Our university team enters doubles badminton contests with a pair of robots and needs the one that serves: a mobile robot that plays a shuttle over the net with an ordinary racket. It drives to its spot by radio, keeps track of its own position, and must face the net from wherever it stops. The crew loads one shuttle by hand before each serve. The serve's slope has to change only between rallies. The robot must not topple when bumped, and anyone nearby must be able to stop it.

It works indoors on a dry, flat court. The maker is a university workshop with student assemblers. Nobody there may weld thin metal, and repairs at the hall are done with hand tools.

It must take a racket 665 mm long, 90 g, with an eight-sided grip 25 mm across flats and 170 mm long. The shuttle weighs 5 g, is 88 mm long and 65 mm across the skirt.

| Item | Target or limit |
|---|---|
| Number | 2 a year |
| Plan size, racket off (contest gauge) | inside a 1,200 mm circle |
| Height | 1,600 mm at most |
| Mass (contest rule) | 25 kg at most |
| Travel | 2.5 m/s, 2 m/s², any direction without turning the body |
| Serve | clears a 1.55 m net 2.2 m away, lands within 8 m |
| Height of shuttle when struck | below 1.15 m |
| Adjustment of serve slope | 20° at least |
| Play on one charge | 20 min at 300 W average |
| Supply, to suit our chargers | 22.2 V |
| Emergency stop from full speed | within 1.5 m |
| Sideways bump into the fence | 0.5 m/s, no damage |
| Materials and bought parts | 4,000 euros per robot |

## Design

## What one serve demands

The shuttle must rise over 1.55 m only 2.2 m away. Struck at 0.63 m and sent up at 34°, its straight line passes the net at 0.63 + 2.2 × tan 34° = 2.1 m. That leaves about 0.5 m for gravity and drag. I estimate 11 m/s at the strings, to be proved by trial serves.

The other loads are a robot of up to 22 kg pulling away at 2 m/s² (44 N at the floor), a sideways bump of ½ × 22 × 0.5² = 2.75 J, and the racket arm's stop.

## Choices that shape the robot

| Question | Options | Decision |
|---|---|---|
| Moving any way | three fixed omni wheels; three steered wheels | Steered. At 20 N per wheel, omni wheels give only 1.5 × 20 = 30 N in their worst direction, or 1.4 m/s² |
| Wheel motor | upright with bevel gears; lying in the fork | In the fork: plain spur gears, at the price of limited steering |
| Stroke | air cylinder; cocked spring; geared motor | Motor: speed is a number in the controller, with no tank or cocking gear |
| Slope | powered; set by hand | By hand: it changes only between rallies, and the cost aim rules out another drive |
| Shuttle | struck out of its holder; dropped | Dropped: the holder stays out of the racket's path |

## Three forks that steer

The wheels stand on a 440 mm radius. Three always touch the floor, so no suspension is needed. A 100 mm scooter wheel at 600 rpm runs at 3.1 m/s; on 22.2 V the 24 V motors should reach about 2.9. Each motor gives 1 N m rated, so three give 3 × 1/0.05 = 60 N against the 44 N needed.

The motor lies above the wheel. Gears of 26, 21 and 26 teeth, module 1.5, bring the drive down 70.5 mm at 1:1. A folded guard under the fork's own screws closes off their outer side; a flat one would leave 10 mm slots at its edges.

Turning a loaded tyre on the spot takes roughly 72 N × 0.8 × 8 mm = 0.46 N m; steering has 1 N m rated. The servo turns only 270°, so its 40-tooth gear drives 30 teeth on the spindle for a full 360°. The gear runs on its own post, which keeps tooth force off the servo.

Two 6804 bearings, 17 mm between centres, carry each spindle. A skidding wheel loads the lower one with about 58 N × 177/17 = 600 N, against a static rating of about 2.3 kN. The motor's leads pass up the 10 mm spindle bore, which limits steering to ±180°.

At the cross beam the wheels' support triangle reaches only 128 mm either side. Outriggers put rollers at 404 mm, 2 mm off the floor. Two sprung measuring wheels, set crosswise, track position.

## Swinging the racket, then stopping it

I estimate 0.044 kg m² for arm, racket and reflected rotor. The shuttle is met 661 mm from the axis, so 11 m/s means 16.6 rad/s. Reaching that in 115° takes 0.044 × 16.6²/(2 × 2.0) = 3 N m. A 200 W motor with a 5:1 head and 20:80 steel gears gives 5.9 N m and up to 300 rpm.

A runaway stroke at 300 rpm, with the motor off and its brake failed, carries about 22 J. Shock absorbers rated 26 J, with 16 mm stroke at 54 mm radius, stop it over the last 17°. If a failed controller keeps driving, the motor's 20 N m peak adds up to 20 × 0.3 = 6 J: 28 J, too much for them. With the motor off, the mean force is 21.7/0.016 = 1,360 N, or 73 N m. In the solid 15 mm arm that is 130 MPa. Even if all of it reached the dowel holes it would be 217 MPa, below 6061-T6's yield of about 276. The force also bends the 12 mm shaft beyond its bearing, hence 42CrMo4.

## A cradle set by hand

The drive sits in a cradle on a double parallelogram. A single hinge at cradle height would need fewer pivots but put the slope lock level with the rails. The linkage keeps lock and hinge 115 mm lower, below the arm's sweep. A slotted quadrant and wing nut hold any slope from 12° to 35°.

The price is sixteen pivots and some twist. Their 10 mm bronze sleeves are clamped by M4 screws.

The cradle stands on two posts of 20 mm tube. With the frame's 1.5 mm walls, a 300 rpm runaway would bend them to about 220 MPa, past 6063's 170 MPa yield. The controller limits the swing's speed, but a failed one can't. So the posts have 3 mm walls: their section modulus rises from 637 to 1,013 mm³, which brings 220 MPa down to about 138, and a serve's stop from 60 to about 38. The crew inspects the posts after a runaway.

## Dropping the shuttle

Two geared jaws on a boom hold the skirt with the cork 912 mm up. It falls 230 to 280 mm, about 0.24 s at the steep setting, which nearly equals the stroke's time. A light sensor confirms that a shuttle is loaded. Whoever loads or sets the slope stands within the racket's reach, so the stop button must be down meanwhile, and the controller bars each serve unless its shuttle was loaded with the contactor open.

## A frame without welds

The main bars, beams and spines are straight 20 mm tubes that cross in three layers, with their undersides at 140, 165 and 185 mm. Each crossing takes an M4 bolt through crush sleeves, so the bolt clamps metal instead of squeezing thin walls. Mast and braces are 15 mm tube. Bolt ends stand up to 10 mm behind the rear bar, so three 20 mm foam pads between them meet the fence first. The height limit leaves room to hold the radio receiver near 1.4 m, well above the drives and batteries.

## Making two a year

Nothing here repays a mould or die.

| Pieces | Material | Process | What it asks |
|---|---|---|---|
| Frame, posts, mast | 6063-T6 tube | saw, drill in jigs | straight tubes, few sections |
| Fork cheeks, module and swing plates | 6061-T6 | laser, mill | all seats of a plate in one set-up |
| Rockers, links | 6061-T6 | laser, ream | flat outlines |
| Spindles, housings, spacers | 6061-T6 | turn | stepped rounds |
| Swing gears, shaft | C45, 42CrMo4 | turn, hob, mill, broach | keys and cross pins |
| Wheel gears | acetal | turn, hob | a hub for the cross pin on the end gears |
| Deck, brackets, case, gear guards | 5052-H32 | laser, bend | bend radius of one thickness |
| Handle clamps, jaws, hood | PA12 | powder printing | shapes free of tool access |
| Pads, mat | foam | laser | flat sheet |

Motors, servos, wheels, bearings, absorbers, racket and switchgear are bought.

## Power and the stop circuit

Two 11.1 V, 10 Ah packs in series hold 222 Wh; 20 minutes at 300 W takes 100 Wh. Current passes a 40 A fuse, main switch and contactor. The stop button or the controller opens the contactor, which stays open until reset. Relays then lay 1 ohm across the motors as a brake. Leads meet the frame at couplings, so a fork comes off whole.

## Assembly and service

Bolt the base flat, then fit the steering housings. Build each fork aside, with its gear guard under the bar screws, and slide it up by hand; gear and circlip follow. Add outriggers, deck and posts, then the cradle with its linkage, mast, arm and dropper. Sweep the arm by hand before power. A wheel comes off with screws alone, and four screws free the battery lid.

## Against the brief

| Target | Verdict |
|---|---|
| 1,200 mm circle | Met as drawn: 1,198 with jaws open; each robot has to be gauged |
| Height | Met: 1,445 mm |
| Mass | Met: the pieces add up to about 19.8 kg; with 2 kg allowed for the leads, the cover and the guards still to come, about 22 kg |
| Travel | Met: about 2.9 m/s at 22.2 V, 2.7 m/s² at 22 kg |
| Serve over net, landing | To be tested |
| Struck below 1.15 m | Met: strings meet the cork at about 0.63 to 0.68 m |
| Slope | Met: 23° |
| 20 min at 300 W | Met: 222 Wh against 100 |
| 22.2 V | Met: 2 × 11.1 V in series |
| Stop in 1.5 m | To be tested; estimate about 1 m |
| Sideways bump | To be tested; 20 mm foam pads. Racket and jaws reach past them, so the fence's height must be asked |
| No toppling when bumped | Met at 0.5 m/s: it lifts the mass 13 mm at most; tipping takes √(705² + 220²) − 705 = 34 mm even from cradle height |
| Anyone near can stop it | Not from the racket's side: the one button is 1 m up at the back. A second one's place has to be worked out |
| Position, facing the net | To be tested: measuring wheels and gyro guide the steered wheels |
| Given racket, shuttle | Met: socket 25 × 170 mm, jaw pads cut to the skirt |
| Two a year | Met: needs no mould or die |
| Cost | Not costed, so all parts must be priced before release; stock tube, hand-set slope, scooter wheels and brushed motors serve it |

Weak spots, with what must change:

- **Linkage:** it may twist 2 to 4° under the blow of a 300 rpm runaway, more with loose bolts. The racket clears the braces by only about 20 mm. At the rear brace, 300 mm out, 4° takes 21 mm and the racket may shatter, so the braces must move; how far has to be worked out.
- **Absorbers:** they must be larger, or a switch outside the controller must cut the motor first. Their peak force, not just the mean, has to be checked in arm and posts.
- **Circle:** 2 mm remain, which play at the bolts may use up. Back pads carried to the corners would need about 1,212 mm, so they end 30 mm short and the corners stay bare. The frame's rear corners must come in to make room for pads; how far is still to be found.
- **Exposure:** the steering, swing and jaw gears are open, and so are the boards. The wheel gears' guards leave 10 mm slots at the top, beside the crown, and at the foot, between the posts. Guards must close off the open gears, lips these slots, and an insulating, vented cover the boards and terminals. Their shapes have to be worked out round the leads and the moving arm.

Open points, not yet in the model that follows:

- **Release waits for:** braces, absorbers, rear corners, second stop button, guards for the steering, swing and jaw gears, lips on the wheel gears' guards, the cover, and the pricing of all parts.

design.py (build123d, millimetres) builds the pieces and their assembly, and ends with product, the parts list, where each made piece names the folder of its shop programs. Its other words: bodies: what moves as one, the first standing still; joins: how the copies of a body hold; joints: a tree, each at 0 in the pose drawn; stops: copies that meet at the end of a range; loops: pins that close a linkage; couples: gears, screws, belts and cables; followers: pushed along until they touch; rolls: how it runs on the floor; springs: their two ends; cables: drawn only; order: each copy with the way it comes from, and how far; show: about six seconds of the product at work; along: threaded on before the wire is fixed; yearly: how many are made in a year; spec: the ratings, loads, sizes and flows of such a product; drives: what moves each axis; tools: tool points with their payload. Part 1 of 5:

FILE: design.py
"""Badminton robot: three steered wheels, a tilting cradle with one swinging racket, and a shuttle dropper."""
import math
from collections import defaultdict
from contextlib import contextmanager

from build123d import *


X, Y, Z = Vector(1, 0, 0), Vector(0, 1, 0), Vector(0, 0, 1)
SIDES = (-1, 1)
UP = (Align.CENTER, Align.CENTER, Align.MIN)


def sin(degrees):
    return math.sin(math.radians(degrees))


def cos(degrees):
    return math.cos(math.radians(degrees))


def tan(degrees):
    return math.tan(math.radians(degrees))


def ring(radius, count, start=0, centre=(0, 0)):
    """Points on a bolt circle."""
    return [(centre[0] + radius * cos(start + 360 * k / count), centre[1] + radius * sin(start + 360 * k / count)) for k in range(count)]


def corners(x, y):
    """The four corners of a hole pattern about the origin."""
    return [(-x, -y), (x, -y), (x, y), (-x, y)]


# ---- Stock and standard holes
TUBE, TUBE_WALL = 20, 1.5
MAST, MAST_WALL = 15, 1
TIE_TUBE = 12
SHEET = 2
CLEAR = {2: 2.4, 3: 3.4, 4: 4.5, 5: 5.5}
PITCH = {2: 0.4, 3: 0.5, 4: 0.7, 5: 0.8}
RIVET_D, RIVET_HOLE = 3.2, 3.3
SEAT_GRIP = 0.01  # the seats of bearings and keys are N7
RING_GRIP = 0.005  # a shaft is k5 where a bearing is pressed on
EDGE = 0.5  # lead-in chamfers
OVERHANG = 10  # a tube's end beyond its last bolt
PLUG_L, BORE_PLAY = 3.5, 0.2  # end plugs
CRUSH_TUBE = {4: (6, 0.8), 5: (8, 1.2)}  # outside and wall of the crush sleeves for M4 and M5
CRUSH_HOLE = {d: outside + 0.1 for d, (outside, _) in CRUSH_TUBE.items()}
LARGE_WASHERS = {"Axle washer": (4.3, 12, 1), "Pivot washer": (4.3, 18, 1)}

# ---- Base frame
WHEEL_CIRCLE = 440
MODULES = [(0, -WHEEL_CIRCLE), *[(s * WHEEL_CIRCLE * cos(30), WHEEL_CIRCLE * sin(30)) for s in SIDES]]
MODULE_X, MODULE_Y = MODULES[2]
MODULE_BOLTS = corners(45, 85)
REAR_BAR_Y = [MODULE_Y + s * MODULE_BOLTS[2][1] for s in SIDES]
REAR_BAR_HALF, REAR_BAR_Z = 465, 150
END_BAR_X = REAR_BAR_HALF - TUBE / 2
PLATE_Z, PLATE_T = REAR_BAR_Z + TUBE / 2, 5
PLATE_TOP = PLATE_Z + PLATE_T
BEAM_Z = PLATE_TOP + TUBE / 2
BEAM_TOP = BEAM_Z + TUBE / 2
FRAME_BACK = REAR_BAR_Y[1] + TUBE / 2
NOSE_Y, NOSE_HALF, SPLAY = -500, 96, 14
NOSE_BAR_HALF = NOSE_HALF - TUBE / 2 / cos(SPLAY) - EDGE
NOSE_BAR_BOLTS, NOSE_BEAM_BOLTS = (-50, 50), (-445, -400)
CROSS_Y, CROSS_Z, CROSS_HALF = -218, BEAM_TOP + TUBE / 2, 242
CROSS_BOLTS = (212, 232)
MAST_X, POST_X, SHORT_SPINE_X = -76, 12, 110
MAST_SPINE_X = MAST_X - (TUBE - MAST) / 2
SPINE_FRONT = -312
SPINE_X = (MAST_SPINE_X, POST_X, SHORT_SPINE_X)


def beam_x(y):
    """How far from the middle a side beam's centre line lies."""
    return NOSE_HALF + (y - NOSE_Y) * tan(SPLAY)


def beam_run(y):
    """How far along a side beam that place is."""
    return (y - NOSE_Y) / cos(SPLAY)


# ---- Outriggers
OUTRIGGER_TOP, OUTRIGGER_SLOPE, OUTRIGGER_L = (205, 260), 45, 335
OUTRIGGER_BOLTS, OUTRIGGER_TIE_AT = (12, 40, 295, 322), 128
OUTRIGGER_POINTS = [(OUTRIGGER_TOP[0] + t * cos(OUTRIGGER_SLOPE), OUTRIGGER_TOP[1] - t * sin(OUTRIGGER_SLOPE)) for t in OUTRIGGER_BOLTS]
KNEE_OUTLINE = [(202, BEAM_TOP), (CROSS_HALF, BEAM_TOP), (CROSS_HALF, 237), (212, 267), (202, 257)]
FOOT_OUTLINE = [(398, 5), (441, 5), (441, 37), (415, 63), (404, 63), (398, 40)]
ROLLER_AT, ROLLER_D, ROLLER_W = (404, 16), 28, 19
GLIDE_AT, GLIDE_L, GLIDE_H = (431, 9.5), 20, 12

# ---- Wheel fork; its gears lie toward -y
WHEEL_D, WHEEL_W, CORE_D = 100, 24, 66
CORE_RIM_D, CORE_BOSS_D, CORE_BORE, SPOKES, SPOKE_W = 58, 29, 18, 12, 4.5  # a scooter wheel as sold, with two seats for 608 bearings
AXLE_Z, AXLE_D = WHEEL_D / 2, 8
MODULE, BACKLASH = 1, 0.1
DRIVE_MODULE, DRIVE_TEETH, IDLER_TEETH, DRIVE_W = 1.5, 26, 21, 9  # tooth counts
IDLER_Z = AXLE_Z + DRIVE_MODULE * (DRIVE_TEETH + IDLER_TEETH) / 2
MOTOR_Z = 2 * IDLER_Z - AXLE_Z
CHEEK_IN, CHEEK_T, CHEEK_HALF = 20, 8, 34
CHEEK_OUT = CHEEK_IN + CHEEK_T
FORK_BOTTOM, FORK_TOP, BAR = 12, 142, 10
FORK_POST, FORK_POST_Y = CHEEK_HALF - BAR / 2, CHEEK_OUT + BAR / 2
FORK_BAR_Y = FORK_POST_Y + BAR
SILL_Z, SILL_L, SILL_TIE_X, BRIDGE_L = FORK_BOTTOM + BAR / 2, 118, 54, 84
CHEEK_SCREWS = [(s * FORK_POST, z) for z in (SILL_Z, IDLER_Z) for s in SIDES]
HUB_PLATE_TOP, PEEP_D, PEEP_HOLES = 92, 6, ring(17, 6, 0, (0, AXLE_Z))
DOWEL_D, DOWEL_L, DOWEL_Z, DOWEL_EAR = 4, 50, 99, (12, 13)  # two dowels line up the cheeks
DOWELS = [(s * FORK_POST, DOWEL_Z) for s in SIDES]
CHEEK_WINDOWS, CHEEK_WINDOW_HALF = [(19, 34), (65, 77)], 18
B608, B6804, B6000, B6001 = (8, 22, 7, 12.5), (20, 32, 7, 23.8), (10, 26, 8, 15.1), (12, 28, 8, 17.1)  # bore, outside, width, inner ring
AXLE_LIP_D, AXLE_BORE, SLIP = 18, AXLE_D + 0.02, 0.015  # a shaft that slides into its bearing is g6
GEAR_FACE, GEAR_HUB_D, GEAR_L, GEAR_PIN = CHEEK_OUT + 0.5, 18, 16.5, 12.5
CROSS_PIN_D, CROSS_PIN_L = 3, 18
HUB_D, HUB_SPIGOT_L, HUB_FLANGE_D, HUB_FLANGE_T, HUB_CAP_T, HUB_LAND_D, HUB_PIN = B608[1] - 0.05, 6.5, 40, 6.5, 4, 12, -8.5
WHEEL_SCREWS = ring(16.5, 3, 180 / SPOKES)
IDLER_PIN_D, IDLER_PIN_L, IDLER_PIN_GRIP, BUSH_D, BUSH_L = 5, 28, 0.03, 8, 9.6
MOTOR_PILOT_D, MOTOR_SCREWS = 22, ring(14.5, 4, 45)  # 36 mm planetary head
MOTOR_PILOT_DEPTH, MOTOR_SHAFT_HOLE, COUNTERSINK_D = 2.5, 12, 6.8
WHEEL_MOTOR = [(36, 32), (35, 57), (30, 12)]  # gearhead, motor, encoder: diameter and length
CROWN_T, CROWN_SLOT, GUARD_T = 6, 10, 1.5
CROWN_TOP, CROWN = FORK_TOP + CROWN_T, (2 * CHEEK_HALF, 2 * FORK_POST_Y + BAR)
LEAD_Z, MOTOR_TIE_Y = FORK_TOP - 1, 46  # the motor's leads run along its top

# ---- Steering head; its servo lies toward -x
SPINDLE_D, SPINDLE_BORE, SPINDLE_FLANGE_D, SPINDLE_FLANGE_T, SPINDLE_SPIGOT, SPINDLE_TOP = 20, 10, 46, 4, 2, 204
SPINDLE_SCREWS, GEAR_SEAT_D, SET_POCKET = ring(18, 4, 45), 19, (3.1, 1.5)  # the set screw's pocket, across and deep
HOUSING_BOTTOM, HOUSING_TOP, HOUSING_D, HOUSING_LIP, HOUSING_LIP_D = 157, 183, 40, 2, 28
HOUSING_FLANGE_D, HOUSING_FLANGE_T, HOUSING_SCREWS = 58, 4, ring(25, 4, 45)
UPPER_RACE_Z = HOUSING_TOP - HOUSING_LIP - B6804[2]
RACE_SPACER_L = UPPER_RACE_Z - HOUSING_BOTTOM - B6804[2]
RACE_SHOULDER_D, RACE_SET_Z = 23.5, 171.5
STEER_TEETH, SERVO_TEETH, STEER_GEAR_Z, GEAR_W = 30, 40, 184, 8
STEER_HUB_D, STEER_HUB_TOP, STEER_SET_Z = 27, 200, 196
CIRCLIP_Z, CIRCLIP_T, CIRCLIP_GROOVE = STEER_HUB_TOP + 0.1, 1.2, (18, 1.3)  # DIN 471, 19 mm shaft
SERVO_X = -MODULE * (STEER_TEETH + SERVO_TEETH) / 2
SERVO_GEAR_L, HORN_D, HORN_T, HORN_SCREWS = 13, 20, 3, ring(7, 4, 45)
GEAR_POST_D, GEAR_POST_SPIGOT, GEAR_POST_SHOULDER, GEAR_POST_TOP = 10, 7, 180.5, 193
SERVO_L, SERVO_W, SERVO_H, SERVO_NOSE, SERVO_CAP = 40.5, 20, 43, 10, 6  # standard servo case, holes 48 x 10
SERVO_WINDOW = (SERVO_L + 0.6, SERVO_W + 0.6)
SERVO_MID = SERVO_X + SERVO_NOSE - SERVO_L / 2
SERVO_SCREWS = [(SERVO_MID + x, y) for x, y in corners(24, 5)]
SERVO_Z, BRACKET_TOP = 203, 213
BRACKET_LEGS, BRACKET_W, BRACKET_T, FOOT_L = (-78, 34), 30, 3, 16
BRACKET_SCREWS = [(x, s * 9) for x in (BRACKET_LEGS[0] - 10, BRACKET_LEGS[1] + 10) for s in SIDES]
BRACKET_HOLE = CLEAR[4]  # wide for M3, so that the gear's post places the servo
CABLE_HOLE, GROMMET = 14, (10, 18, 1.5, 15.4)  # the push-in grommet's bore, flange, lip and barb
MODULE_PLATE, MODULE_WINDOW, MODULE_WINDOWS = (116, 190), (32, 52), corners(34, 48)  # windows

# ---- Mast
MAST_TOP, FRONT_MAST_Y, REAR_MAST_Y = 1445, -183.5, 265
SHORT_MAST_X, SHORT_MAST_TOP = 140, 1030
SHORT_MAST_Y = REAR_BAR_Y[1] - (TUBE - MAST) / 2
TOP_BAR_Z = MAST_TOP - MAST / 2
GUSSET_RIVETS = (20, 45)
UPRIGHT_FOOT, UPRIGHT_OFFSET = (MAST - 2 * MAST_WALL - BORE_PLAY, 50), (TUBE - MAST) / 2  # bonded into each upright
FOOT_GUSSET, FOOT_GUSSET_RIVETS = (32, 223), [(-10, REAR_BAR_Z), (10, REAR_BAR_Z), (0, 216)]  # its width and top
CABLE_TIE, BUNDLE = (4.8, 1.2), (12.4, 4)  # the tie's section, and the room under it
FRONT_BRACE = [(MAST_X, 713), (CROSS_BOLTS[0], CROSS_Z)]
TAPE_AT, TAPE_W = 475, 30
REAR_BRACE = [(SHORT_MAST_X, 745), (250, REAR_BAR_Z)]
BOOM_X, BOOM_Z, BOOM_FRONT = SHORT_MAST_X - MAST, 1020, -525
STAY = [(SHORT_MAST_Y, 768), (60, BOOM_Z)]
BOOM_TIE_Y, BOOM_TIE_Z = FRONT_MAST_Y + (MAST + TIE_TUBE) / 2, BOOM_Z + (MAST + TIE_TUBE) / 2
RECEIVER_RIVETS = (TOP_BAR_Z, TOP_BAR_Z - 11)
RECEIVER_AT, RECEIVER_ANGLE, RECEIVER, RECEIVER_SCREWS = (2, 1392), 50, (56, 24, 14), (4, 20)
RECEIVER_OUTLINE = [(-84, 1420), (-50, 1420), (-30, 1402), (-4, 1402), (-4, 1392), (6, 1384), (25, 1406), (14, 1416), (-2, 1420), (-22, MAST_TOP), (-84, MAST_TOP)]
STORE_AT, STORE_D, STORE_WALL, STORE_TOP, STRAP_Z = (-20, -150), 90, 1.8, 466, 388  # pipe to DIN 8062
STORE_PLUG_T, STORE_BOLTS = 10, (-162, -138)

# ---- Tilt linkage
TILT, TILT_RANGE = 27, (-15, 8)  # any steeper, and the racket would meet the rear brace
MID_Y, ROCKER_Z, CRADLE_Z, ROCKER_HALF = 56, (490, 590), 705, 120
LINK_W, LINK_T, PIVOT_D, PIVOT_GAP, PIVOT_PLAY = 16, 8, 6, 4, 0.5
LINKAGE_PIVOT_D = 10  # the linkage's pivots take the absorbers' blow
RAIL_Y = 50
LINK_Y = RAIL_Y + MAST / 2 + PIVOT_GAP
ROCKER_Y = LINK_Y + LINK_T + PIVOT_GAP
POST_Y = ROCKER_Y + LINK_T + PIVOT_GAP + TUBE / 2
POST_TOP, POST_WALL = 612, 3  # a runaway stroke would bend the frame's thinner tube
ROD_D, ROCKER_TIE_S, LINK_TIE_S = 10, 60, 120
BELLY_HALF, BELLY_DEPTH = 75, 24
LOCK_R, QUADRANT_T, QUADRANT_BOLT_Z = 70, 3, 550
LOCK_SPACER_L, LOCK_THREAD_L = PIVOT_GAP + TUBE, 9
TRESTLE_T, TRESTLE_TOP, TRESTLE_BOLT_Z, TRESTLE_KNEE = 3, (13, 420), 405, BEAM_TOP + 22  # an A of sheet steadies each post
TRESTLE_FEET, TRESTLE_FOOT_L, TRESTLE_FOOT_BOLT = (82, 107), 23, 15
TRESTLE_SLOT = (POST_X - MAST_SPINE_X, SHORT_SPINE_X - POST_X)
TRESTLE_BOLTS_Y = [MID_Y + s * (POST_Y + TUBE / 2 + TRESTLE_FOOT_BOLT) for s in SIDES]

# ---- Cradle: x runs down its rails, z along the swing axis
RAIL_WALL, RAIL_END, RAIL_BEND_AT, TAIL_ANGLE, TAIL_R, TAIL_L = 1.5, 148, -135, 15, 60, 100
LOWER_RAIL_H, LOWER_RAIL_HALF = -52, ROCKER_HALF + OVERHANG
STRAP_T, MID_STRAP_S = 3, 14
SWING_S, SWING_POSE, SWING_RANGE = -5, 22, (-60, 75)  # the axis lies where the handle clears the frame at both stops
PINION_TEETH, SWING_TEETH, SWING_GEAR_W = 20, 80, 10
PINION_S = SWING_S + MODULE * (PINION_TEETH + SWING_TEETH) / 2
SWING_PLATE, SWING_PLATE_T, SWING_LIP_D = (-52, 77), 10, 24
SWING_PLATE_HALF = RAIL_Y - MAST / 2
PLATE_SCREWS_S = (-30, MID_STRAP_S)
PLATE_NOTCH, PLATE_WINDOW = (-28, 22), (-21, 5, 21, 36)
PILLARS = [(s, side * 33) for s in (-42, 67) for side in SIDES]
PILLAR_SPIGOT = (7, 9.5)
PILLAR_L = -LOWER_RAIL_H - SWING_PLATE_T
LOWER_PLATE_TOP = LOWER_RAIL_H + SWING_PLATE_T / 2
SWING_GEAR_H, SWING_HUB_D, SWING_HUB_H, COLLAR_D = -19, 24, -28, 16
GEAR_COLLAR_D = 15  # the keyway runs out through it as an open slot
SWING_SHAFT_D, SHAFT_ENDS = 12, (LOWER_PLATE_TOP - B6001[2] + 0.5, 40)
KEY, KEY_L, KEY_DEPTH, KEYWAY_TO, KEYS_H = 4, 20, 2.5, 7.8, (-17, 27)  # DIN 6885 A
SWING_GEAR_HOLES, SWING_GEAR_HOLE_D = ring(25, 6, 30), 18
SWING_MOTOR = [(42, 40), (42, 67), (30, 15)]  # gearhead, motor, encoder
SWING_PILOT_D, SWING_MOTOR_SCREWS = 26, ring(17.5, 4, 45, (PINION_S, 0))
PINION_BORE, PINION_SOCKET, PINION_BODY_D, PINION_SHOULDER_D, PINION_W = 10, 21, 17, 13, 12
PINION_FOOT, PINION_PIN, PINION_H = LOWER_RAIL_H, -41, SWING_GEAR_H - 1
TOP_SEAT_PLAY, PINION_SEAT = 0.3, B6000[1] + 0.02  # the pinion's bearing finds its own height in the top plate, and is fixed there with bearing retainer
HOME_AT, HOME_D, HOME_L, HOME_PITCH, HOME_GAP = (SWING_S + 30, -36), 5, 25, 0.5, 0.4  # the thread sets the gap
STRIKE_R, ABSORBER_H = 54, 29.5  # a shock absorber lies along each rail, this far from the swing axis
ABSORBER_D, ABSORBER_PITCH, ABSORBER_L, STROKE, PLUNGER_D, BUTTON = 14, 1.5, 78, 16, 4, (12, 8)
ABSORBER_BLOCK, ABSORBER_BLOCK_S, ABSORBER_SCREWS, ABSORBER_THREAD_L, STRIKE_PLAY = (30, 20, 32), SWING_S - 54, (-9, 9), 11.5, 0.1

# ---- Arm: x runs out from the swing axis
ARM_H, ARM = 22, (14, 168)
HUB_TAIL, ARM_HUB_W, ARM_HUB_H = -44, 28, (12, 42)
LOBE_R, LUG_AT, LUG_R, HUB_FILLET = 16, (20, 50), 8, 8
CHANNEL_END, CHANNEL_HALF, CHANNEL_R = ARM[0] - 4, MAST / 2 + 0.1, 4.5
ARM_SCREWS, WEIGHT_SCREWS = (24, 52), (-31, -39)
WEIGHT, WEIGHT_W, WEIGHT_H = (-80, -26), 16, 35
RACKET_AT, RACKET_H, RACKET_L = 173, 4, 665
GRIP_FLATS, GRIP_L, CONE_D, CONE_L, RACKET_SHAFT_D = 25, 170, 20, 45, 7  # an eight-sided G5 grip, 83 round
HEAD_L, HEAD_W, RIM, RIM_DEPTH, STRING, STRING_PITCH = 250, 200, 7, 10, 1, 11
CLAMP, CLAMP_D, CLAMP_GAP, CLAMP_CHEEK, CLAMP_CHEEK_H = (136, 347), 34, 0.5, 16, 22
CLAMP_ROOT_BOLTS, CLAMP_WEDGE = (145, 160), (285, 19, 27)
FRONT_WEDGE_T, REAR_WEDGE_T = 15, 10  # the rear one is thinner, to clear the rear brace
CLAMP_DOWEL_D = 6  # reamed in the arm and both cheeks
CLAMP_BOLTS, CLAMP_BANDS, BAND_W = [(328, RACKET_H + s * 19) for s in SIDES], (230, 274), 8

# ---- Shuttle dropper
DROP_Y, JAW_Z, JAW_MODULE, JAW_TEETH, JAW_OPEN = -590, 1052, 1.5, 20, 14  # gear teeth
JAW_HALF = JAW_MODULE * JAW_TEETH / 2
HANGER_T, HANGER_BOLTS = 4, (-515, -490)
HANGER_X = BOOM_X - MAST / 2
DROP_X = HANGER_X + PIVOT_GAP + LINK_T / 2
HANGER_OUTLINE = [(-480, 1012), (-480, 1028), (-538, 1080), (-620, 1080), (-620, 1035), (-555, 1035), (-530, 1012)]
MICRO, MICRO_NOSE, MICRO_SCREWS, SPLINE_D, SPLINE_TEETH, SPLINE_L = (23, 12, 24), 6, 28, 4.8, 20, 3.5  # micro servo case and output
MICRO_HORN, MICRO_HORN_T, MICRO_HORN_ANGLE = (7, 4, 14), 1.5, 213  # its stock horn: hub, tip and reach
MICRO_MID = JAW_Z + MICRO[0] / 2 - MICRO_NOSE
CORK_Z, CORK_D, CORK_L, SKIRT_D, SHUTTLE_L = 912, 26, 25, 65, 88
FALL = 280
FINGER = [(-7, -4), (6, -8), (22, -34), (20, -52), (6, -72), (6, -82), (18, -82), (29, -54), (31, -32), (11, 4)]
PAD_Z, PAD_W = (-82, -70), 36  # wide enough to cradle the skirt when the robot starts and stops
HOOD_Y, HOOD_T, HOOD_SCREW_Z = -548, 14, (1058, 1072)
HOOD_OUTLINE = [(HANGER_X, 1052), (134, 1052), (157, 1070), (157, 1073), (HANGER_X, 1078)]
EYE_AT, EYE_WAY = (141, HOOD_Y - 10, 1045), Vector(1, -3, -4).normalized()

# ---- Measuring wheels: x runs from the pivot to the wheel
OMNI_HUB_D, OMNI_HUB_L = 14, 4.6
OMNI_D, OMNI_W, TRAIL, TRAIL_PIVOT_Z, LEG_T = 48, 20, 60, 24, 4
LEG_BOLTS = (-8, 8)
SPRING_S, SPRING_TOP_Z, SPRING_D, SPRING_WIRE = -25, 84, 7, 0.7
TRAIL_STOP_S, TRAIL_STOP_D, TRAIL_RANGE = 25, 8, (-4.5, 16)  # the wheel rises further than the forks clear the floor
ENCODER_D, ENCODER_L, ENCODER_PILOT_D, ENCODER_SCREWS = 30, 28, 12, ring(11, 2, 90, (TRAIL, 0))
LEG_X, LEG_Y = -187, -120

# ---- Deck and electrics
VOLTS = 22.2
DECK_T = 1.5
DECK_TOP = BEAM_TOP + DECK_T
DECK = [(-350, -170), (-70, -170), (-70, -75), (-100, -75), (-100, -25), (228, -25), (264, 120), (-350, 120)]
DECK_LIP, DECK_LIP_END, DECK_LIP_HOLE = 24, -205, (-309, 174, 7)
DECK_SPINE_RIVETS = {MAST_SPINE_X: (-110, 100), POST_X: (-10, 105), SHORT_SPINE_X: (-10, 105)}
DECK_BEAM_RIVETS = {-1: (-150, 100), 1: (-10, 100)}
BOARD_T, DRIVER, DRIVER_HOLES, CONTROLLER, CONTROLLER_HOLES = 1.6, (-61, 35, -31, 31), corners(31, 27), (-50, 50, -40, 40), corners(46, 36)
DRIVERS_AT, CONTROLLER_AT, LOW_SPACER, HIGH_SPACER = [(-292, -131 + 70 * k) for k in range(4)], (-150, 45), 10, 70
DECK_WINDOWS = [*[(x - 21, x + 21, y - 24, y + 24) for x, y in DRIVERS_AT], (-248, -200, -138, -20), (-240, -208, 0, 80), (-62, -2, -13, 38), (26, 96, -13, 8), (26, 96, 88, 108), (172, 215, 2, 92)]
DRIVER_PORTS, XT60 = {"power": (28, -2), "motor": (-40, 0), "signal": (17, -25)}, 7.2  # XT60 plugs, pins 7.2 apart
CONTROLLER_PORTS = {
    **{f"{name} driver": (-44, 15 * k - 22.5) for k, name in enumerate(("front", "swing", "right", "left"))},
    **{f"{name} encoder": (13 * k - 32.5, 34) for k, name in enumerate(("left", "front", "rear", "swing", "right", "middle"))},
    **{f"{name} servo": (9 * k - 34, -34) for k, name in enumerate(("left", "front", "right", "release"))},
    "home": (4, -34), "shuttle": (15, -34), "radio": (28, -34), "power": (44, 20), "stop": (45, -8),
}
CONVERTER_AT, CONVERTER, FUSE_BLOCK_AT, FUSE_BLOCK = (-150, 45), (56, 44, 22), (-130, -95), (46, 84, 30)
CONTACTOR_AT, CONTACTOR, FUSE_AT, FUSE = (62, 48), (44, 40, 60), (150, 40), (26, 60, 22)
LOGIC_FUSE_AT, LOGIC_FUSE, SERVO_FUSES_AT, SERVO_FUSES = (-35, 75), (16, 36, 16), (-175, -45), (30, 50, 22)
EAR, EAR_T = 12, 3
SWITCH_X, SWITCH_Y = MAST_X + 24, REAR_MAST_Y + MAST / 2 + SHEET  # behind the rear upright, where the racket never comes
SWITCHES, SWITCH_BODY, PANEL_HOLE = {"Stop button": 1000, "Reset button": 930, "Main switch": 330}, 40, 22.5  # IEC 60947 22 mm panel hole
SWITCH_PLATE_HALF, SWITCH_RIVETS = 20, (-14, 14)
COUPLINGS = {"Motor coupling": (8, 36, 4), "Encoder coupling": (7, 16, 3), "Swing coupling": (14, 44, 3.5)}  # across, long, and the lead
CASE_AT, CASE, CASE_T = (POST_X, -271), (280, 80, 45), 1.5
CASE_RIVETS, CASE_SCREW_Z, CASE_SCREW_Y = (-296, -246), 20, (-22, 22)
PRESS_NUT = (4.2, 6.3, 1.5, 0.9)  # its hole, body, height and shank
PACK, PACK_GAP, MAT_T = (130, 70, 36), 1, 3
STRIP, STRIP_T, STRIPS_X = (8, 50), 4, (-105, -25, 25, 105)  # the lid squeezes them by a quarter
PACK_STOP_T, PACK_STOP_POCKET = 6, (8, 4)
PAD_T, SIDE_PAD, NOSE_PAD, CORNER_PAD = 20, (140, 50), (204, 22), (42, 48)
BACK_PAD, BACK_PADS_X = (170, 20), (-350, 0, 350)  # clear of the rear bar's bolts and the encoder's lead, and short of the corners


# ================================================================ Ways of building
WAYS = {"X": X, "Y": Y, "Z": Z}


def drill(at, way, d, depth):
    """A flat-ended hole in the piece that is being built."""
    add(Solid.make_cylinder(d / 2, depth, Plane(at, z_dir=way)), mode=Mode.SUBTRACT)


def tapped(at, way, d, depth):
    """A blind thread, with the tap drill's hole and point beyond it."""
    core, deep = (d - PITCH[d]) / 2, depth + 3 * PITCH[d]
    drill(at, way, d, depth)
    drill(at, way, 2 * core, deep)
    add(Solid.make_cone(core, 0, core / tan(59), Plane(Vector(at) + Vector(way) * deep, z_dir=way)), mode=Mode.SUBTRACT)


def seat(at, top, d, depth):
    """A bore with a lead-in, down from the face at the height top."""
    drill((*at, top), -Z, d, depth)
    add(Solid.make_cone(d / 2 + EDGE, d / 2, EDGE, Plane((*at, top), z_dir=-Z)), mode=Mode.SUBTRACT)


def holes(points, d):
    """Round holes in the sketch that is being drawn."""
    with Locations(*points):
        Circle(d / 2, mode=Mode.SUBTRACT)


def outline(points, radius=0):
    """A sketch inside straight edges, with its corners rounded."""
    with BuildSketch() as sketch:
        area = sum(a[0] * b[1] - b[0] * a[1] for a, b in zip(points, [*points[1:], points[0]]))
        Polygon(*(points if area > 0 else points[::-1]), align=None)
        if radius:
            fillet(sketch.vertices(), radius)
    return sketch.sketch


def plate(points, t, radius=2, drilled=()):
    """A flat piece on z = 0; drilled is a list of (points, diameter)."""
    with BuildPart() as part:
        with BuildSketch():
            add(outline(points, radius))
            for spots, d in drilled:
                holes(spots, d)
        extrude(amount=t)
    return part.part


def box_points(x0, x1, y0, y1):
    return [(x0, y0), (x1, y0), (x1, y1), (x0, y1)]


def side_of(way):
    return WAYS[way[-1]] * (-1 if way[0] == "-" else 1)


def drill_square(size, drilled):
    """A hole is (x, way, d), and its y if that isn't 0: "Y" and "Z" go right through, "+Y" or "-Z" through that wall only."""
    for x, way, d, *y in drilled:
        drill(Vector(x, sum(y)) + side_of(way) * size / 2, -side_of(way), d, size if len(way) == 1 else size / 2)


def square(size, wall, start, end, drilled=(), mitres=(0, 0)):
    """Square tube (or bar, with no wall) along x."""
    with BuildPart() as part:
        with BuildSketch(Plane.YZ.offset(start - size)):
            Rectangle(size, size)
            if wall:
                Rectangle(size - 2 * wall, size - 2 * wall, mode=Mode.SUBTRACT)
        extrude(amount=end - start + 2 * size)
        split(bisect_by=Plane((start, 0, 0), z_dir=(cos(mitres[0]), -sin(mitres[0]), 0)), keep=Keep.TOP)
        split(bisect_by=Plane((end, 0, 0), z_dir=(cos(mitres[1]), -sin(mitres[1]), 0)), keep=Keep.BOTTOM)
        drill_square(size, drilled)
    return part.part


def bolts(places, way, size=4):
    return [(x, way, CLEAR[size]) for x in places]


def sleeved(places, side, size=4, *y):
    """Bolt holes through a tube; the wall on that side is opened for a crush sleeve."""
    return [hole for x in places for hole in ((x, side[-1], CLEAR[size], *y), (x, side, CRUSH_HOLE[size], *y))]


def rivets(places, way):
    return [(x, way, RIVET_HOLE) for x in places]


def upright_bolts(places):
    """The uprights stand flush with one side of the tube below them."""
    return sleeved(places, "+Z", 5, -UPRIGHT_OFFSET)


def contour(steps):
    """(r, z) points of a stepped round, from the bottom up. steps is z, diameter, z, diameter ... z; a diameter may be (diameter, chamfer below, chamfer above), and a bore's chamfers are negative."""
    points = []
    for low, size, high in zip(steps[0::2], steps[1::2], steps[2::2]):
        d, below, above = size if isinstance(size, tuple) else (size, 0, 0)
        points += [(d / 2 - below, low), (d / 2, low + abs(below))] if below else [(d / 2, low)]
        points += [(d / 2, high - abs(above)), (d / 2 - above, high)] if above else [(d / 2, high)]
    return points


def half_section(outer, inner=None):
    inside = contour(inner)[::-1] if inner else [(0, outer[-1]), (0, outer[0])]
    return Plane.XZ * outline([*contour(outer), *inside])


def turned(outer, inner=None):
    with BuildPart() as part:
        revolve(half_section(outer, inner), Axis.Z)
    return part.part


def broken(d, edge=EDGE):
    """A diameter with both its ends chamfered."""
    return (d, edge, edge)


def teeth(count, module=MODULE, backlash=BACKLASH):
    """A sketch of 20 degree involute teeth, one of them on +x."""
    pitch = module * count / 2
    base, tip, root = pitch * cos(20), pitch + module, pitch - 1.25 * module
    roll = lambda r: math.degrees(math.tan(math.acos(base / r)) - math.acos(base / r))
    half = lambda r: 90 / count - math.degrees(backlash / 2 / pitch) + roll(pitch) - roll(max(r, base))
    spot = lambda r, a: (r * cos(a), r * sin(a))
    low = max(base, root + 0.3 * module)
    foot = half(low) + math.degrees(0.18 * module / root)
    with BuildLine() as tooth:
        for s in SIDES:
            Line(spot(root, s * foot), spot(low, s * half(low)))
            ThreePointArc(*[spot(r, s * half(r)) for r in (low, pitch, tip)])
        ThreePointArc(spot(tip, -half(tip)), spot(tip, 0), spot(tip, half(tip)))
        Line(spot(root, foot), spot(root, 360 / count - foot))
    return Face(Wire([edge.rotate(Axis.Z, 360 * k / count) for k in range(count) for edge in tooth.edges()]))


def tip_d(count, module=MODULE):
    return module * (count + 2)


def cut_teeth(count, low, high, module=MODULE):
    """Cuts the gaps into the gear blank that is being built."""
    with BuildSketch(Plane.XY.offset(low)) as gaps:
        Circle(tip_d(count, module) / 2 + 1)
        add(teeth(count, module), mode=Mode.SUBTRACT)
    extrude(gaps.sketch, amount=high - low, mode=Mode.SUBTRACT)


def folded(points, t):
    """The section of a bent strip whose middle follows points, bent at an inside radius of one thickness."""
    with BuildSketch() as sketch:
        with BuildLine():
            middle = FilletPolyline(*points, radius=1.5 * t)
        trace(middle.edges(), line_width=t)
    return sketch.sketch


def hat(legs, height, width, t):
    """A hat-shaped bracket along x on z = 0, with its legs' outer faces at legs."""
    a, b, h = legs[0] + t / 2, legs[1] - t / 2, height - t / 2
    path = [(legs[0] - FOOT_L, t / 2), (a, t / 2), (a, h), (b, h), (b, t / 2), (legs[1] + FOOT_L, t / 2)]
    with BuildPart() as part:
        extrude(Plane.XZ * folded(path, t), amount=width / 2, both=True)
    return part.part


def make_crush_sleeve(d, length):
    """It goes in through one wall of a tube and stands on the other, so that the bolt clamps through metal"""
    outside, wall = CRUSH_TUBE[d]
    return turned([0, outside, length], [0, outside - 2 * wall, length])


def strap(big_at, big, small_at, small, t, width):
    """A cable tie round two circles."""
    big_at, small_at = Vector(big_at), Vector(small_at)
    line = (small_at - big_at).normalized()
    out = [line.rotate(Axis.Z, s * math.degrees(math.acos((big - small) / (small_at - big_at).length))) for s in SIDES]

    def loop(grow):
        with BuildSketch() as sketch:
            with BuildLine():
                for centre, r, far in ((big_at, big + grow, -line), (small_at, small + grow, line)):
                    ThreePointArc(centre + out[0] * r, centre + far * r, centre + out[1] * r)
                for way in out:
                    Line(big_at + way * (big + grow), small_at + way * (small + grow))
            make_face()
        return sketch.sketch

    with BuildPart() as part:
        extrude(loop(t), amount=width, dir=Z)
        extrude(loop(0), amount=width, dir=Z, mode=Mode.SUBTRACT)
    return part.part


def windows(boxes, radius):
    """Rounded windows in the sketch that is being drawn."""
    for box in boxes:
        add(outline(box_points(*box), radius), mode=Mode.SUBTRACT)


def make_end_plug(bore):
    """Flush with the tube's end, which lies on z = 0"""
    with BuildPart() as part:
        with BuildSketch():
            Rectangle(bore - BORE_PLAY, bore - BORE_PLAY)
        extrude(amount=-PLUG_L)
        chamfer(part.edges().group_by(Axis.Z)[0], EDGE)
    return part.part


# ================================================================ Base frame
FRAME_CROSSINGS = [[*[s * beam_x(y) for s in SIDES], *(SPINE_X if y == REAR_BAR_Y[0] else SPINE_X[:2])] for y in REAR_BAR_Y]
BAR_ENDS = [*sleeved([s * END_BAR_X for s in SIDES], "-Z"), *sleeved([s * MODULE_X + x for s in SIDES for x, _ in MODULE_BOLTS[:2]], "-Z", 5)]
CROSS_CROSSINGS = [*[s * beam_x(CROSS_Y) for s in SIDES], *SPINE_X]
BEAM_RIVETS = sorted({y for ys in DECK_BEAM_RIVETS.values() for y in ys})


def spine(x, end, drilled):
    crossings = [*sleeved([CROSS_Y], "-Z"), *sleeved([y for y in REAR_BAR_Y if y < end], "+Z")]
    return TUBE, TUBE_WALL, SPINE_FRONT, end, [*crossings, *rivets((*CASE_RIVETS, *DECK_SPINE_RIVETS[x]), "+Z"), *drilled]


# Size, wall, start, end, holes and mitres of each tube
MIDDLE_BAR = (TUBE, TUBE_WALL, -REAR_BAR_HALF, REAR_BAR_HALF, [*BAR_ENDS, *sleeved(FRAME_CROSSINGS[0], "-Z")])
REAR_BAR = (TUBE, TUBE_WALL, -REAR_BAR_HALF, REAR_BAR_HALF,
            [*BAR_ENDS, *sleeved(FRAME_CROSSINGS[1], "-Z"), *sleeved([REAR_BRACE[1][0], *[LEG_X + x for x in LEG_BOLTS]], "+Y"), *upright_bolts([SHORT_MAST_X]),
             *rivets([SHORT_MAST_X + x for x, _ in FOOT_GUSSET_RIVETS[:2]], "-Y")])
END_BAR = (TUBE, TUBE_WALL, REAR_BAR_Y[0] - OVERHANG, FRAME_BACK, sleeved(REAR_BAR_Y, "+Z"))
SIDE_BEAM = (TUBE, TUBE_WALL, beam_run(NOSE_Y - TUBE / 2), beam_run(FRAME_BACK),
             [*sleeved(map(beam_run, NOSE_BEAM_BOLTS), "+Z", 5), *sleeved(map(beam_run, (CROSS_Y, *REAR_BAR_Y)), "+Z"), *rivets(map(beam_run, BEAM_RIVETS), "Z")], (-SPLAY, 0))
NOSE_BAR = (TUBE, TUBE_WALL, -NOSE_BAR_HALF, NOSE_BAR_HALF, sleeved(NOSE_BAR_BOLTS, "+Z", 5), (-SPLAY, SPLAY))
MAST_SPINE = spine(MAST_SPINE_X, FRAME_BACK, [*upright_bolts((FRONT_MAST_Y, REAR_MAST_Y)), *sleeved(TRESTLE_BOLTS_Y, "-Z")])
POST_SPINE = spine(POST_X, FRAME_BACK, [*sleeved(STORE_BOLTS, "-Z"), *rivets([MID_Y + s * (POST_Y + r) for s in SIDES for r in GUSSET_RIVETS], "Y")])
SHORT_SPINE = spine(SHORT_SPINE_X, TRESTLE_BOLTS_Y[1] + OVERHANG, [*sleeved([LEG_Y + x for x in LEG_BOLTS], "+Y"), *sleeved(TRESTLE_BOLTS_Y, "-Z")])
CROSS_BEAM = (TUBE, TUBE_WALL, -CROSS_HALF, CROSS_HALF, [*sleeved(CROSS_CROSSINGS, "+Z"), *sleeved([s * x for s in SIDES for x in CROSS_BOLTS], "+Y")])
OUTRIGGER = (TUBE, TUBE_WALL, 0, OUTRIGGER_L, sleeved(OUTRIGGER_BOLTS, "+Y"))


def make_middle_bar():
    return square(*MIDDLE_BAR)


def make_rear_bar():
    return square(*REAR_BAR)


def make_end_bar():
    return square(*END_BAR)


def make_side_beam():
    """Its rivet holes go right through, so that it serves on either side."""
    return square(*SIDE_BEAM)


def make_nose_bar():
    return square(*NOSE_BAR)


def make_mast_spine():
    return square(*MAST_SPINE)


def make_post_spine():
    return square(*POST_SPINE)


def make_short_spine():
    return square(*SHORT_SPINE)


def make_cross_beam():
    return square(*CROSS_BEAM)


def make_packer():
    return plate(corners(TUBE / 2, TUBE / 2), PLATE_T, 3, [([(0, 0)], CLEAR[4])])


def head_seat(turn):
    """The seats of the housing and the gear's post, and the threads for housing and servo bracket, in the plate that is being built."""
    seat((0, 0), PLATE_T, HOUSING_D, PLATE_T)
    seat(tuple(Vector(SERVO_X, 0).rotate(Axis.Z, turn))[:2], PLATE_T, GEAR_POST_SPIGOT, PLATE_T)
    for x, y in (*HOUSING_SCREWS, *BRACKET_SCREWS):
        drill(Vector(x, y).rotate(Axis.Z, turn), Z, 3, PLATE_T)


def make_module_plate():
    with BuildPart() as part:
        with BuildSketch():
            RectangleRounded(*MODULE_PLATE, 5)
            holes(MODULE_BOLTS, CLEAR[5])
            with Locations(*MODULE_WINDOWS):
                RectangleRounded(*MODULE_WINDOW, 10, mode=Mode.SUBTRACT)
        extrude(amount=PLATE_T)
        head_seat(90)
    return part.part


NOSE_BOLTS = [*[(x, NOSE_Y) for x in NOSE_BAR_BOLTS], *[(s * beam_x(y), y) for s in SIDES for y in NOSE_BEAM_BOLTS]]


def make_nose_plate():
    front, back = NOSE_Y - TUBE / 2, NOSE_BEAM_BOLTS[1] + OVERHANG
    with BuildPart() as part:
        with BuildSketch():
            add(outline([(s * (beam_x(y) + TUBE / 2), y + WHEEL_CIRCLE) for s, y in ((-1, front), (1, front), (1, back), (-1, back))], 4))
            holes([(x, y + WHEEL_CIRCLE) for x, y in NOSE_BOLTS], CLEAR[5])
            with Locations(*corners(60, 31)):
                RectangleRounded(52, 20, 6, mode=Mode.SUBTRACT)
        extrude(amount=PLATE_T)
        head_seat(0)
    return part.part


def make_outrigger():
    return square(*OUTRIGGER)


KNEE_BOLTS = [*[(x, CROSS_Z) for x in CROSS_BOLTS], *OUTRIGGER_POINTS[:2]]
FOOT_BOLTS = [*OUTRIGGER_POINTS[2:], GLIDE_AT, ROLLER_AT]


def wrap(size, t, width):
    """A band round a square tube along x."""
    with BuildPart() as part:
        with BuildSketch(Plane.YZ):
            RectangleRounded(size + 2 * t, size + 2 * t, t)
            Rectangle(size, size, mode=Mode.SUBTRACT)
        extrude(amount=width)
    return part.part


def make_outrigger_tie():
    return wrap(TUBE, 1.5, BAND_W)


def make_knee_gusset():
    return plate(KNEE_OUTLINE, SHEET, 2, [(KNEE_BOLTS, CLEAR[4])])


def make_foot_plate():
    return plate(FOOT_OUTLINE, SHEET, 2, [(FOOT_BOLTS, CLEAR[4])])


def make_glide():
    return plate(corners(GLIDE_L / 2, GLIDE_H / 2), TUBE, 2, [([(0, 0)], CLEAR[4])])


ROLLER = ([0, broken(ROLLER_D, 2), ROLLER_W], [0, broken(8.2, -EDGE), ROLLER_W])
ROLLER_SLEEVE = ([0, broken(8), TUBE], [0, 4.2, TUBE])


def make_foot_roller():
    return turned(*ROLLER)


def make_roller_sleeve():
    return turned(*ROLLER_SLEEVE)


def make_side_pad():
    return plate(corners(SIDE_PAD[0] / 2, SIDE_PAD[1] / 2), PAD_T, 12)


def make_nose_pad():
    return plate(corners(NOSE_PAD[0] / 2, NOSE_PAD[1] / 2), PAD_T, 9)


def make_corner_pad():
    return plate(corners(CORNER_PAD[0] / 2, CORNER_PAD[1] / 2), PAD_T, 8)


def make_back_pad():
    return plate(corners(BACK_PAD[0] / 2, BACK_PAD[1] / 2), PAD_T, 8)


# ================================================================ Wheel fork
def cheek(shape, dowel_hole, cut_out=()):
    """Its inner face is the upper one."""
    with BuildPart() as part:
        with BuildSketch():
            add(outline(shape, 2))
            holes(CHEEK_SCREWS, 4)
            holes(DOWELS, dowel_hole)
            holes([(0, AXLE_Z)], AXLE_LIP_D)
            windows([(-CHEEK_WINDOW_HALF, CHEEK_WINDOW_HALF, *span) for span in cut_out], 4)
        extrude(amount=CHEEK_T)
        seat((0, AXLE_Z), CHEEK_T, B608[1] - SEAT_GRIP, B608[2])
    return part.part


DOWEL_HOLES = (DOWEL_D - IDLER_PIN_GRIP, DOWEL_D + 0.03)  # pressed into the gear cheek; the hub plate slides on


def make_gear_cheek():
    with BuildPart() as part:
        add(cheek(box_points(-CHEEK_HALF, CHEEK_HALF, FORK_BOTTOM, FORK_TOP), DOWEL_HOLES[0], CHEEK_WINDOWS))
        seat((0, MOTOR_Z), CHEEK_T, MOTOR_PILOT_D, MOTOR_PILOT_DEPTH)
        drill((0, MOTOR_Z, 0), Z, MOTOR_SHAFT_HOLE, CHEEK_T)
        drill((0, IDLER_Z, 0), Z, IDLER_PIN_D - IDLER_PIN_GRIP, CHEEK_T)
        with Locations(Plane.XY.rotated((180, 0, 0))):
            with Locations(*[(x, -MOTOR_Z - y) for x, y in MOTOR_SCREWS]):
                CounterSinkHole(CLEAR[3] / 2, COUNTERSINK_D / 2, counter_sink_angle=90)
    return part.part


def make_hub_plate():
    inner, top = CHEEK_HALF - DOWEL_EAR[0], HUB_PLATE_TOP + DOWEL_EAR[1]
    right = [(CHEEK_HALF, FORK_BOTTOM), (CHEEK_HALF, top), (inner, top), (inner, HUB_PLATE_TOP)]
    with BuildPart() as part:
        add(cheek([*right, *[(-x, y) for x, y in reversed(right)]], DOWEL_HOLES[1]))
        with Locations(*PEEP_HOLES):
            Hole(PEEP_D / 2)
    return part.part


def make_fork_post():
    with BuildPart() as part:
        add(square(BAR, 0, FORK_BOTTOM, FORK_TOP, bolts((SILL_Z, IDLER_Z), "Y")))
        tapped((FORK_TOP, 0, 0), -X, 4, 12)
    return part.part


def make_fork_sill():
    return square(BAR, 0, -SILL_L / 2, SILL_L / 2, [*bolts((-FORK_POST, FORK_POST), "Y"), *[(s * SILL_TIE_X, "Z", 4) for s in SIDES]])


def make_idler_bridge():
    return square(BAR, 0, -BRIDGE_L / 2, BRIDGE_L / 2, [*bolts((-FORK_POST, FORK_POST), "Y"), (0, "Y", IDLER_PIN_D + 0.2)])


def make_gear_guard():
    """Flat under the screws of the fork's bars; between the bars its sides are folded in toward the posts."""
    t, half, sill, bridge = GUARD_T, CHEEK_HALF, SILL_Z + BAR / 2, IDLER_Z + BAR / 2
    side = folded([(t / 2 - half, 1 - BAR), (t / 2 - half, t / 2), (half - t / 2, t / 2), (half - t / 2, 1 - BAR)], t)
    with BuildPart() as part:
        with BuildSketch():
            add(outline(box_points(2 * t - half, half - 2 * t, FORK_BOTTOM, FORK_TOP)))
            for top in (sill, bridge):
                add(outline(box_points(-half, half, top - BAR, top)))
            holes(CHEEK_SCREWS, CLEAR[4])
        extrude(amount=t)
        for low, high in ((sill + 2, bridge - BAR - 2), (bridge + 2, FORK_TOP)):
            extrude(Plane.XZ.offset(-low) * side, amount=high - low, dir=Y)
    return part.part


def make_fork_tie():
    return square(BAR, 0, -FORK_BAR_Y - BAR / 2, FORK_BAR_Y + BAR / 2, bolts((-FORK_BAR_Y, FORK_BAR_Y), "Z"))


def make_crown():
    with BuildPart() as part:
        with BuildSketch():
            RectangleRounded(*CROWN, 3)
            holes(corners(FORK_POST, FORK_POST_Y), CLEAR[4])
            holes(SPINDLE_SCREWS, 3)
            with Locations((0, CROWN[1] / 2)):  # the motor cable's way
                Rectangle(CROWN_SLOT, CROWN[1], mode=Mode.SUBTRACT)
        extrude(amount=CROWN_T)
        seat((0, 0), CROWN_T, SPINDLE_D, CROWN_T)
    return part.part


# Only the gear side's bearing is pressed onto the axle; the end screw clamps the other against the hub, so that the wheel comes off with screws alone
BEARING_FACE, WHEEL_FACE = CHEEK_IN + B608[2], WHEEL_W / 2
AXLE = ([-GEAR_FACE - GEAR_L, (AXLE_D - SLIP, EDGE, 0), -BEARING_FACE, AXLE_D + RING_GRIP, -CHEEK_IN, (AXLE_D - SLIP, 0, EDGE), BEARING_FACE - 0.5], None)
AXLE_PINS = (-GEAR_FACE - GEAR_PIN, HUB_PIN)
WHEEL_HUB = ([-CHEEK_IN, HUB_LAND_D, -WHEEL_FACE - HUB_FLANGE_T, broken(HUB_FLANGE_D), -WHEEL_FACE, (HUB_D, 0, EDGE), HUB_SPIGOT_L - WHEEL_FACE, (HUB_LAND_D, 0, 0.3), CHEEK_IN],
             [-CHEEK_IN, broken(AXLE_BORE, -EDGE), CHEEK_IN])
WHEEL_CAP = ([WHEEL_FACE - HUB_SPIGOT_L, (HUB_D, EDGE, 0), WHEEL_FACE, broken(HUB_FLANGE_D), WHEEL_FACE + HUB_CAP_T],
             [WHEEL_FACE - HUB_SPIGOT_L, broken(HUB_LAND_D + 0.2, -EDGE), WHEEL_FACE + HUB_CAP_T])
DRIVE_GEAR = ([0, tip_d(DRIVE_TEETH, DRIVE_MODULE), DRIVE_W, (GEAR_HUB_D, 0, EDGE), GEAR_L], [0, broken(AXLE_BORE, -EDGE), GEAR_L])
IDLER_GEAR = ([0, tip_d(IDLER_TEETH, DRIVE_MODULE), DRIVE_W], [0, broken(BUSH_D, -EDGE), DRIVE_W])


def make_axle():
    with BuildPart() as part:
        revolve(half_section(*AXLE), Axis.Z)
        for z in AXLE_PINS:
            drill((-AXLE_D, 0, z), X, CROSS_PIN_D, 2 * AXLE_D)
        tapped((0, 0, AXLE[0][-1]), -Z, 4, 10)
    return part.part


def make_wheel_hub():
    """Its spigot and the cap's fill the wheel's bearing seats; three screws between the spokes clamp and drive the wheel."""
    with BuildPart() as part:
        revolve(half_section(*WHEEL_HUB), Axis.Z)
        drill((-HUB_D, 0, HUB_PIN), X, CROSS_PIN_D, 2 * HUB_D)
        with Locations(*WHEEL_SCREWS):
            Hole(1.5)
    return part.part


def make_wheel_cap():
    with BuildPart() as part:
        revolve(half_section(*WHEEL_CAP), Axis.Z)
        for x, y in WHEEL_SCREWS:
            drill((x, y, WHEEL_FACE), Z, CLEAR[3], HUB_CAP_T)
    return part.part


def make_drive_gear():
    with BuildPart() as part:
        revolve(half_section(*DRIVE_GEAR), Axis.Z)
        cut_teeth(DRIVE_TEETH, 0, DRIVE_W, DRIVE_MODULE)
        drill((-GEAR_HUB_D, 0, GEAR_PIN), X, CROSS_PIN_D, 2 * GEAR_HUB_D)
    return part.part


def make_idler_gear():
    with BuildPart() as part:
        revolve(half_section(*IDLER_GEAR), Axis.Z)
        cut_teeth(IDLER_TEETH, 0, DRIVE_W, DRIVE_MODULE)
    return part.part


def make_idler_bush():
    return turned([0, broken(BUSH_D + 0.04, 0.3), BUSH_L], [0, IDLER_PIN_D + 0.04, BUSH_L])


def make_tyre():
    with BuildPart() as part:
        with BuildSketch(Plane.XZ) as section:
            add(outline(box_points(CORE_D / 2, WHEEL_D / 2, -WHEEL_W / 2, WHEEL_W / 2)))
            fillet(section.vertices().group_by(Axis.X)[-1], 10)
        revolve(axis=Axis.Z)
    return part.part


def make_wheel_core():
    with BuildPart() as part:
        with BuildSketch():
            Circle(CORE_D / 2)
            Circle(CORE_RIM_D / 2, mode=Mode.SUBTRACT)
            with PolarLocations(CORE_RIM_D / 4, SPOKES):
                Rectangle(CORE_RIM_D / 2 + 2, SPOKE_W)
            Circle(CORE_BOSS_D / 2)
            Circle(CORE_BORE / 2, mode=Mode.SUBTRACT)
        extrude(amount=WHEEL_FACE, both=True)
        for s in SIDES:
            drill((0, 0, s * WHEEL_FACE), -s * Z, B608[1], B608[2])
    return part.part

def make_motor_tie():
    """Round the motor and its two leads, so that no pull or twist reaches the terminals"""
    return strap((0, 0), WHEEL_MOTOR[1][0] / 2, (0, LEAD_Z - MOTOR_Z - 1.5), 5, CABLE_TIE[1], CABLE_TIE[0])


def gearmotor(stages, pilot, bore, screws, size):
    """A gearmotor's case, below its flange at z = 0."""
    steps, z = [pilot, 2], 0
    for d, length in stages:
        steps, z = [broken(d, 1), z, *steps], z - length
    with BuildPart() as part:
        revolve(half_section([z, *steps]), Axis.Z)
        drill((0, 0, 2), -Z, bore + 0.06, 22)
        for x, y in screws:
            drill((x, y, 0), -Z, size, 9)
    return part.part


def make_wheel_motor():
    return gearmotor(WHEEL_MOTOR, MOTOR_PILOT_D - 0.04, AXLE_D, MOTOR_SCREWS, 3)


def make_wheel_motor_shaft():
    """Ordered with a cross hole."""
    with BuildPart() as part:
        add(turned([-19.9, (AXLE_D, 0, EDGE), GEAR_FACE + GEAR_L - CHEEK_IN]))
        drill((-AXLE_D, 0, GEAR_FACE + GEAR_PIN - CHEEK_IN), X, CROSS_PIN_D, 2 * AXLE_D)
    return part.part


# ================================================================ Steering head
SPINDLE = ([CROWN_TOP - SPINDLE_SPIGOT, (SPINDLE_D - 0.03, EDGE, 0), CROWN_TOP, broken(SPINDLE_FLANGE_D), CROWN_TOP + SPINDLE_FLANGE_T, RACE_SHOULDER_D, HOUSING_BOTTOM,
            (SPINDLE_D - SLIP, 0, 0.2), HOUSING_TOP - HOUSING_LIP - 0.5, (GEAR_SEAT_D - 0.02, 0, EDGE), SPINDLE_TOP],
           [CROWN_TOP - SPINDLE_SPIGOT, broken(SPINDLE_BORE, -1), SPINDLE_TOP])
POCKET_X = GEAR_SEAT_D / 2 - SET_POCKET[1]
HOUSING = ([HOUSING_BOTTOM, (HOUSING_D - 0.04, EDGE, 0), PLATE_TOP, broken(HOUSING_FLANGE_D), PLATE_TOP + HOUSING_FLANGE_T, (HOUSING_D, 0, EDGE), HOUSING_TOP],
           [HOUSING_BOTTOM, (B6804[1] - SEAT_GRIP, -EDGE, 0), HOUSING_TOP - HOUSING_LIP, HOUSING_LIP_D, HOUSING_TOP])
RACE_SPACER = ([0, broken(B6804[1] - 0.2, 0.3), RACE_SPACER_L], [0, HOUSING_LIP_D, RACE_SPACER_L])
INNER_SPACER = ([0, RACE_SHOULDER_D, 1.5, broken(HOUSING_LIP_D - 0.4, 0.3), RACE_SPACER_L - 1.5, RACE_SHOULDER_D, RACE_SPACER_L], [0, broken(SPINDLE_D + 0.2, -EDGE), RACE_SPACER_L])
SPINDLE_GEAR = ([HOUSING_TOP - HOUSING_LIP, RACE_SHOULDER_D, STEER_GEAR_Z, tip_d(STEER_TEETH), STEER_GEAR_Z + GEAR_W, (STEER_HUB_D, 0, EDGE), STEER_HUB_TOP],
                [HOUSING_TOP - HOUSING_LIP, broken(GEAR_SEAT_D, -EDGE), STEER_HUB_TOP])
SERVO_GEAR = ([0, tip_d(SERVO_TEETH), GEAR_W, (HORN_D, 0, EDGE), SERVO_GEAR_L], [0, broken(BUSH_D, -EDGE), SERVO_GEAR_L])
GEAR_POST = ([PLATE_Z + 0.5, (GEAR_POST_SPIGOT - 0.03, 0.3, 0), PLATE_TOP, (GEAR_POST_D, 0, EDGE), GEAR_POST_SHOULDER, (IDLER_PIN_D - 0.03, 0, EDGE), GEAR_POST_TOP], None)


def make_spindle():
    with BuildPart() as part:
        revolve(half_section(*SPINDLE), Axis.Z)
        revolve(half_section([CIRCLIP_Z, SPINDLE_D + 2, CIRCLIP_Z + CIRCLIP_GROOVE[1]], [CIRCLIP_Z, CIRCLIP_GROOVE[0], CIRCLIP_Z + CIRCLIP_GROOVE[1]]), Axis.Z, mode=Mode.SUBTRACT)
        drill((POCKET_X, 0, STEER_SET_Z), X, *SET_POCKET)
        add(Solid.make_cone(SET_POCKET[0] / 2, 0, SET_POCKET[0] / 2 / tan(59), Plane((POCKET_X, 0, STEER_SET_Z), z_dir=-X)), mode=Mode.SUBTRACT)
        for x, y in SPINDLE_SCREWS:
            drill((x, y, CROWN_TOP), Z, CLEAR[3], SPINDLE_FLANGE_T)
    return part.part


def make_steering_housing():
    with BuildPart() as part:
        revolve(half_section(*HOUSING), Axis.Z)
        for x, y in HOUSING_SCREWS:
            drill((x, y, PLATE_TOP), Z, CLEAR[3], HOUSING_FLANGE_T)
        drill((0, 0, RACE_SET_Z), Y, 3, HOUSING_D)
    return part.part


def make_race_spacer():
    return turned(*RACE_SPACER)


def make_inner_spacer():
    """Between the inner rings; its belt centres it in the race spacer until the spindle comes through."""
    return turned(*INNER_SPACER)


def make_spindle_gear():
    with BuildPart() as part:
        revolve(half_section(*SPINDLE_GEAR), Axis.Z)
        cut_teeth(STEER_TEETH, STEER_GEAR_Z, STEER_GEAR_Z + GEAR_W)
        drill((0, 0, STEER_SET_Z), X, 3, STEER_HUB_D)
    return part.part


def make_servo_gear():
    with BuildPart() as part:
        revolve(half_section(*SERVO_GEAR), Axis.Z)
        cut_teeth(SERVO_TEETH, 0, GEAR_W)
        with Locations(*HORN_SCREWS):
            Hole(CLEAR[3] / 2)
    return part.part


def make_gear_post():
    """The servo gear's bush runs on it: it sets the centre distance and takes the tooth force off the servo."""
    with BuildPart() as part:
        revolve(half_section(*GEAR_POST), Axis.Z)
        tapped((0, 0, GEAR_POST[0][0]), Z, 4, 10)
    return part.part


def make_circlip():
    with BuildPart() as part:
        with BuildSketch():
            Circle(11.5)
            Circle(CIRCLIP_GROOVE[0] / 2, mode=Mode.SUBTRACT)
            with Locations((-11, 0)):
                Rectangle(6, 3, mode=Mode.SUBTRACT)
        extrude(amount=CIRCLIP_T)
    return part.part


def make_servo_bracket():
    height = BRACKET_TOP - PLATE_TOP
    with BuildPart() as part:
        add(hat(BRACKET_LEGS, height, BRACKET_W, BRACKET_T))
        with BuildSketch(Plane.XY.offset(height)):
            with Locations((SERVO_MID, 0)):
                Rectangle(*SERVO_WINDOW)
            Circle(CABLE_HOLE / 2)
            with Locations(*SERVO_SCREWS):
                Circle(1.5)
        extrude(amount=-BRACKET_T, mode=Mode.SUBTRACT)
        for x, y in BRACKET_SCREWS:
            drill((x, y, 0), Z, BRACKET_HOLE, BRACKET_T)
    return part.part


def make_grommet(t):
    bore, flange, lip, barb = GROMMET
    return turned([-t - lip, (barb, 1, 0), -t, CABLE_HOLE, 0, (flange, 0, 0.7), lip], [-t - lip, bore, lip])
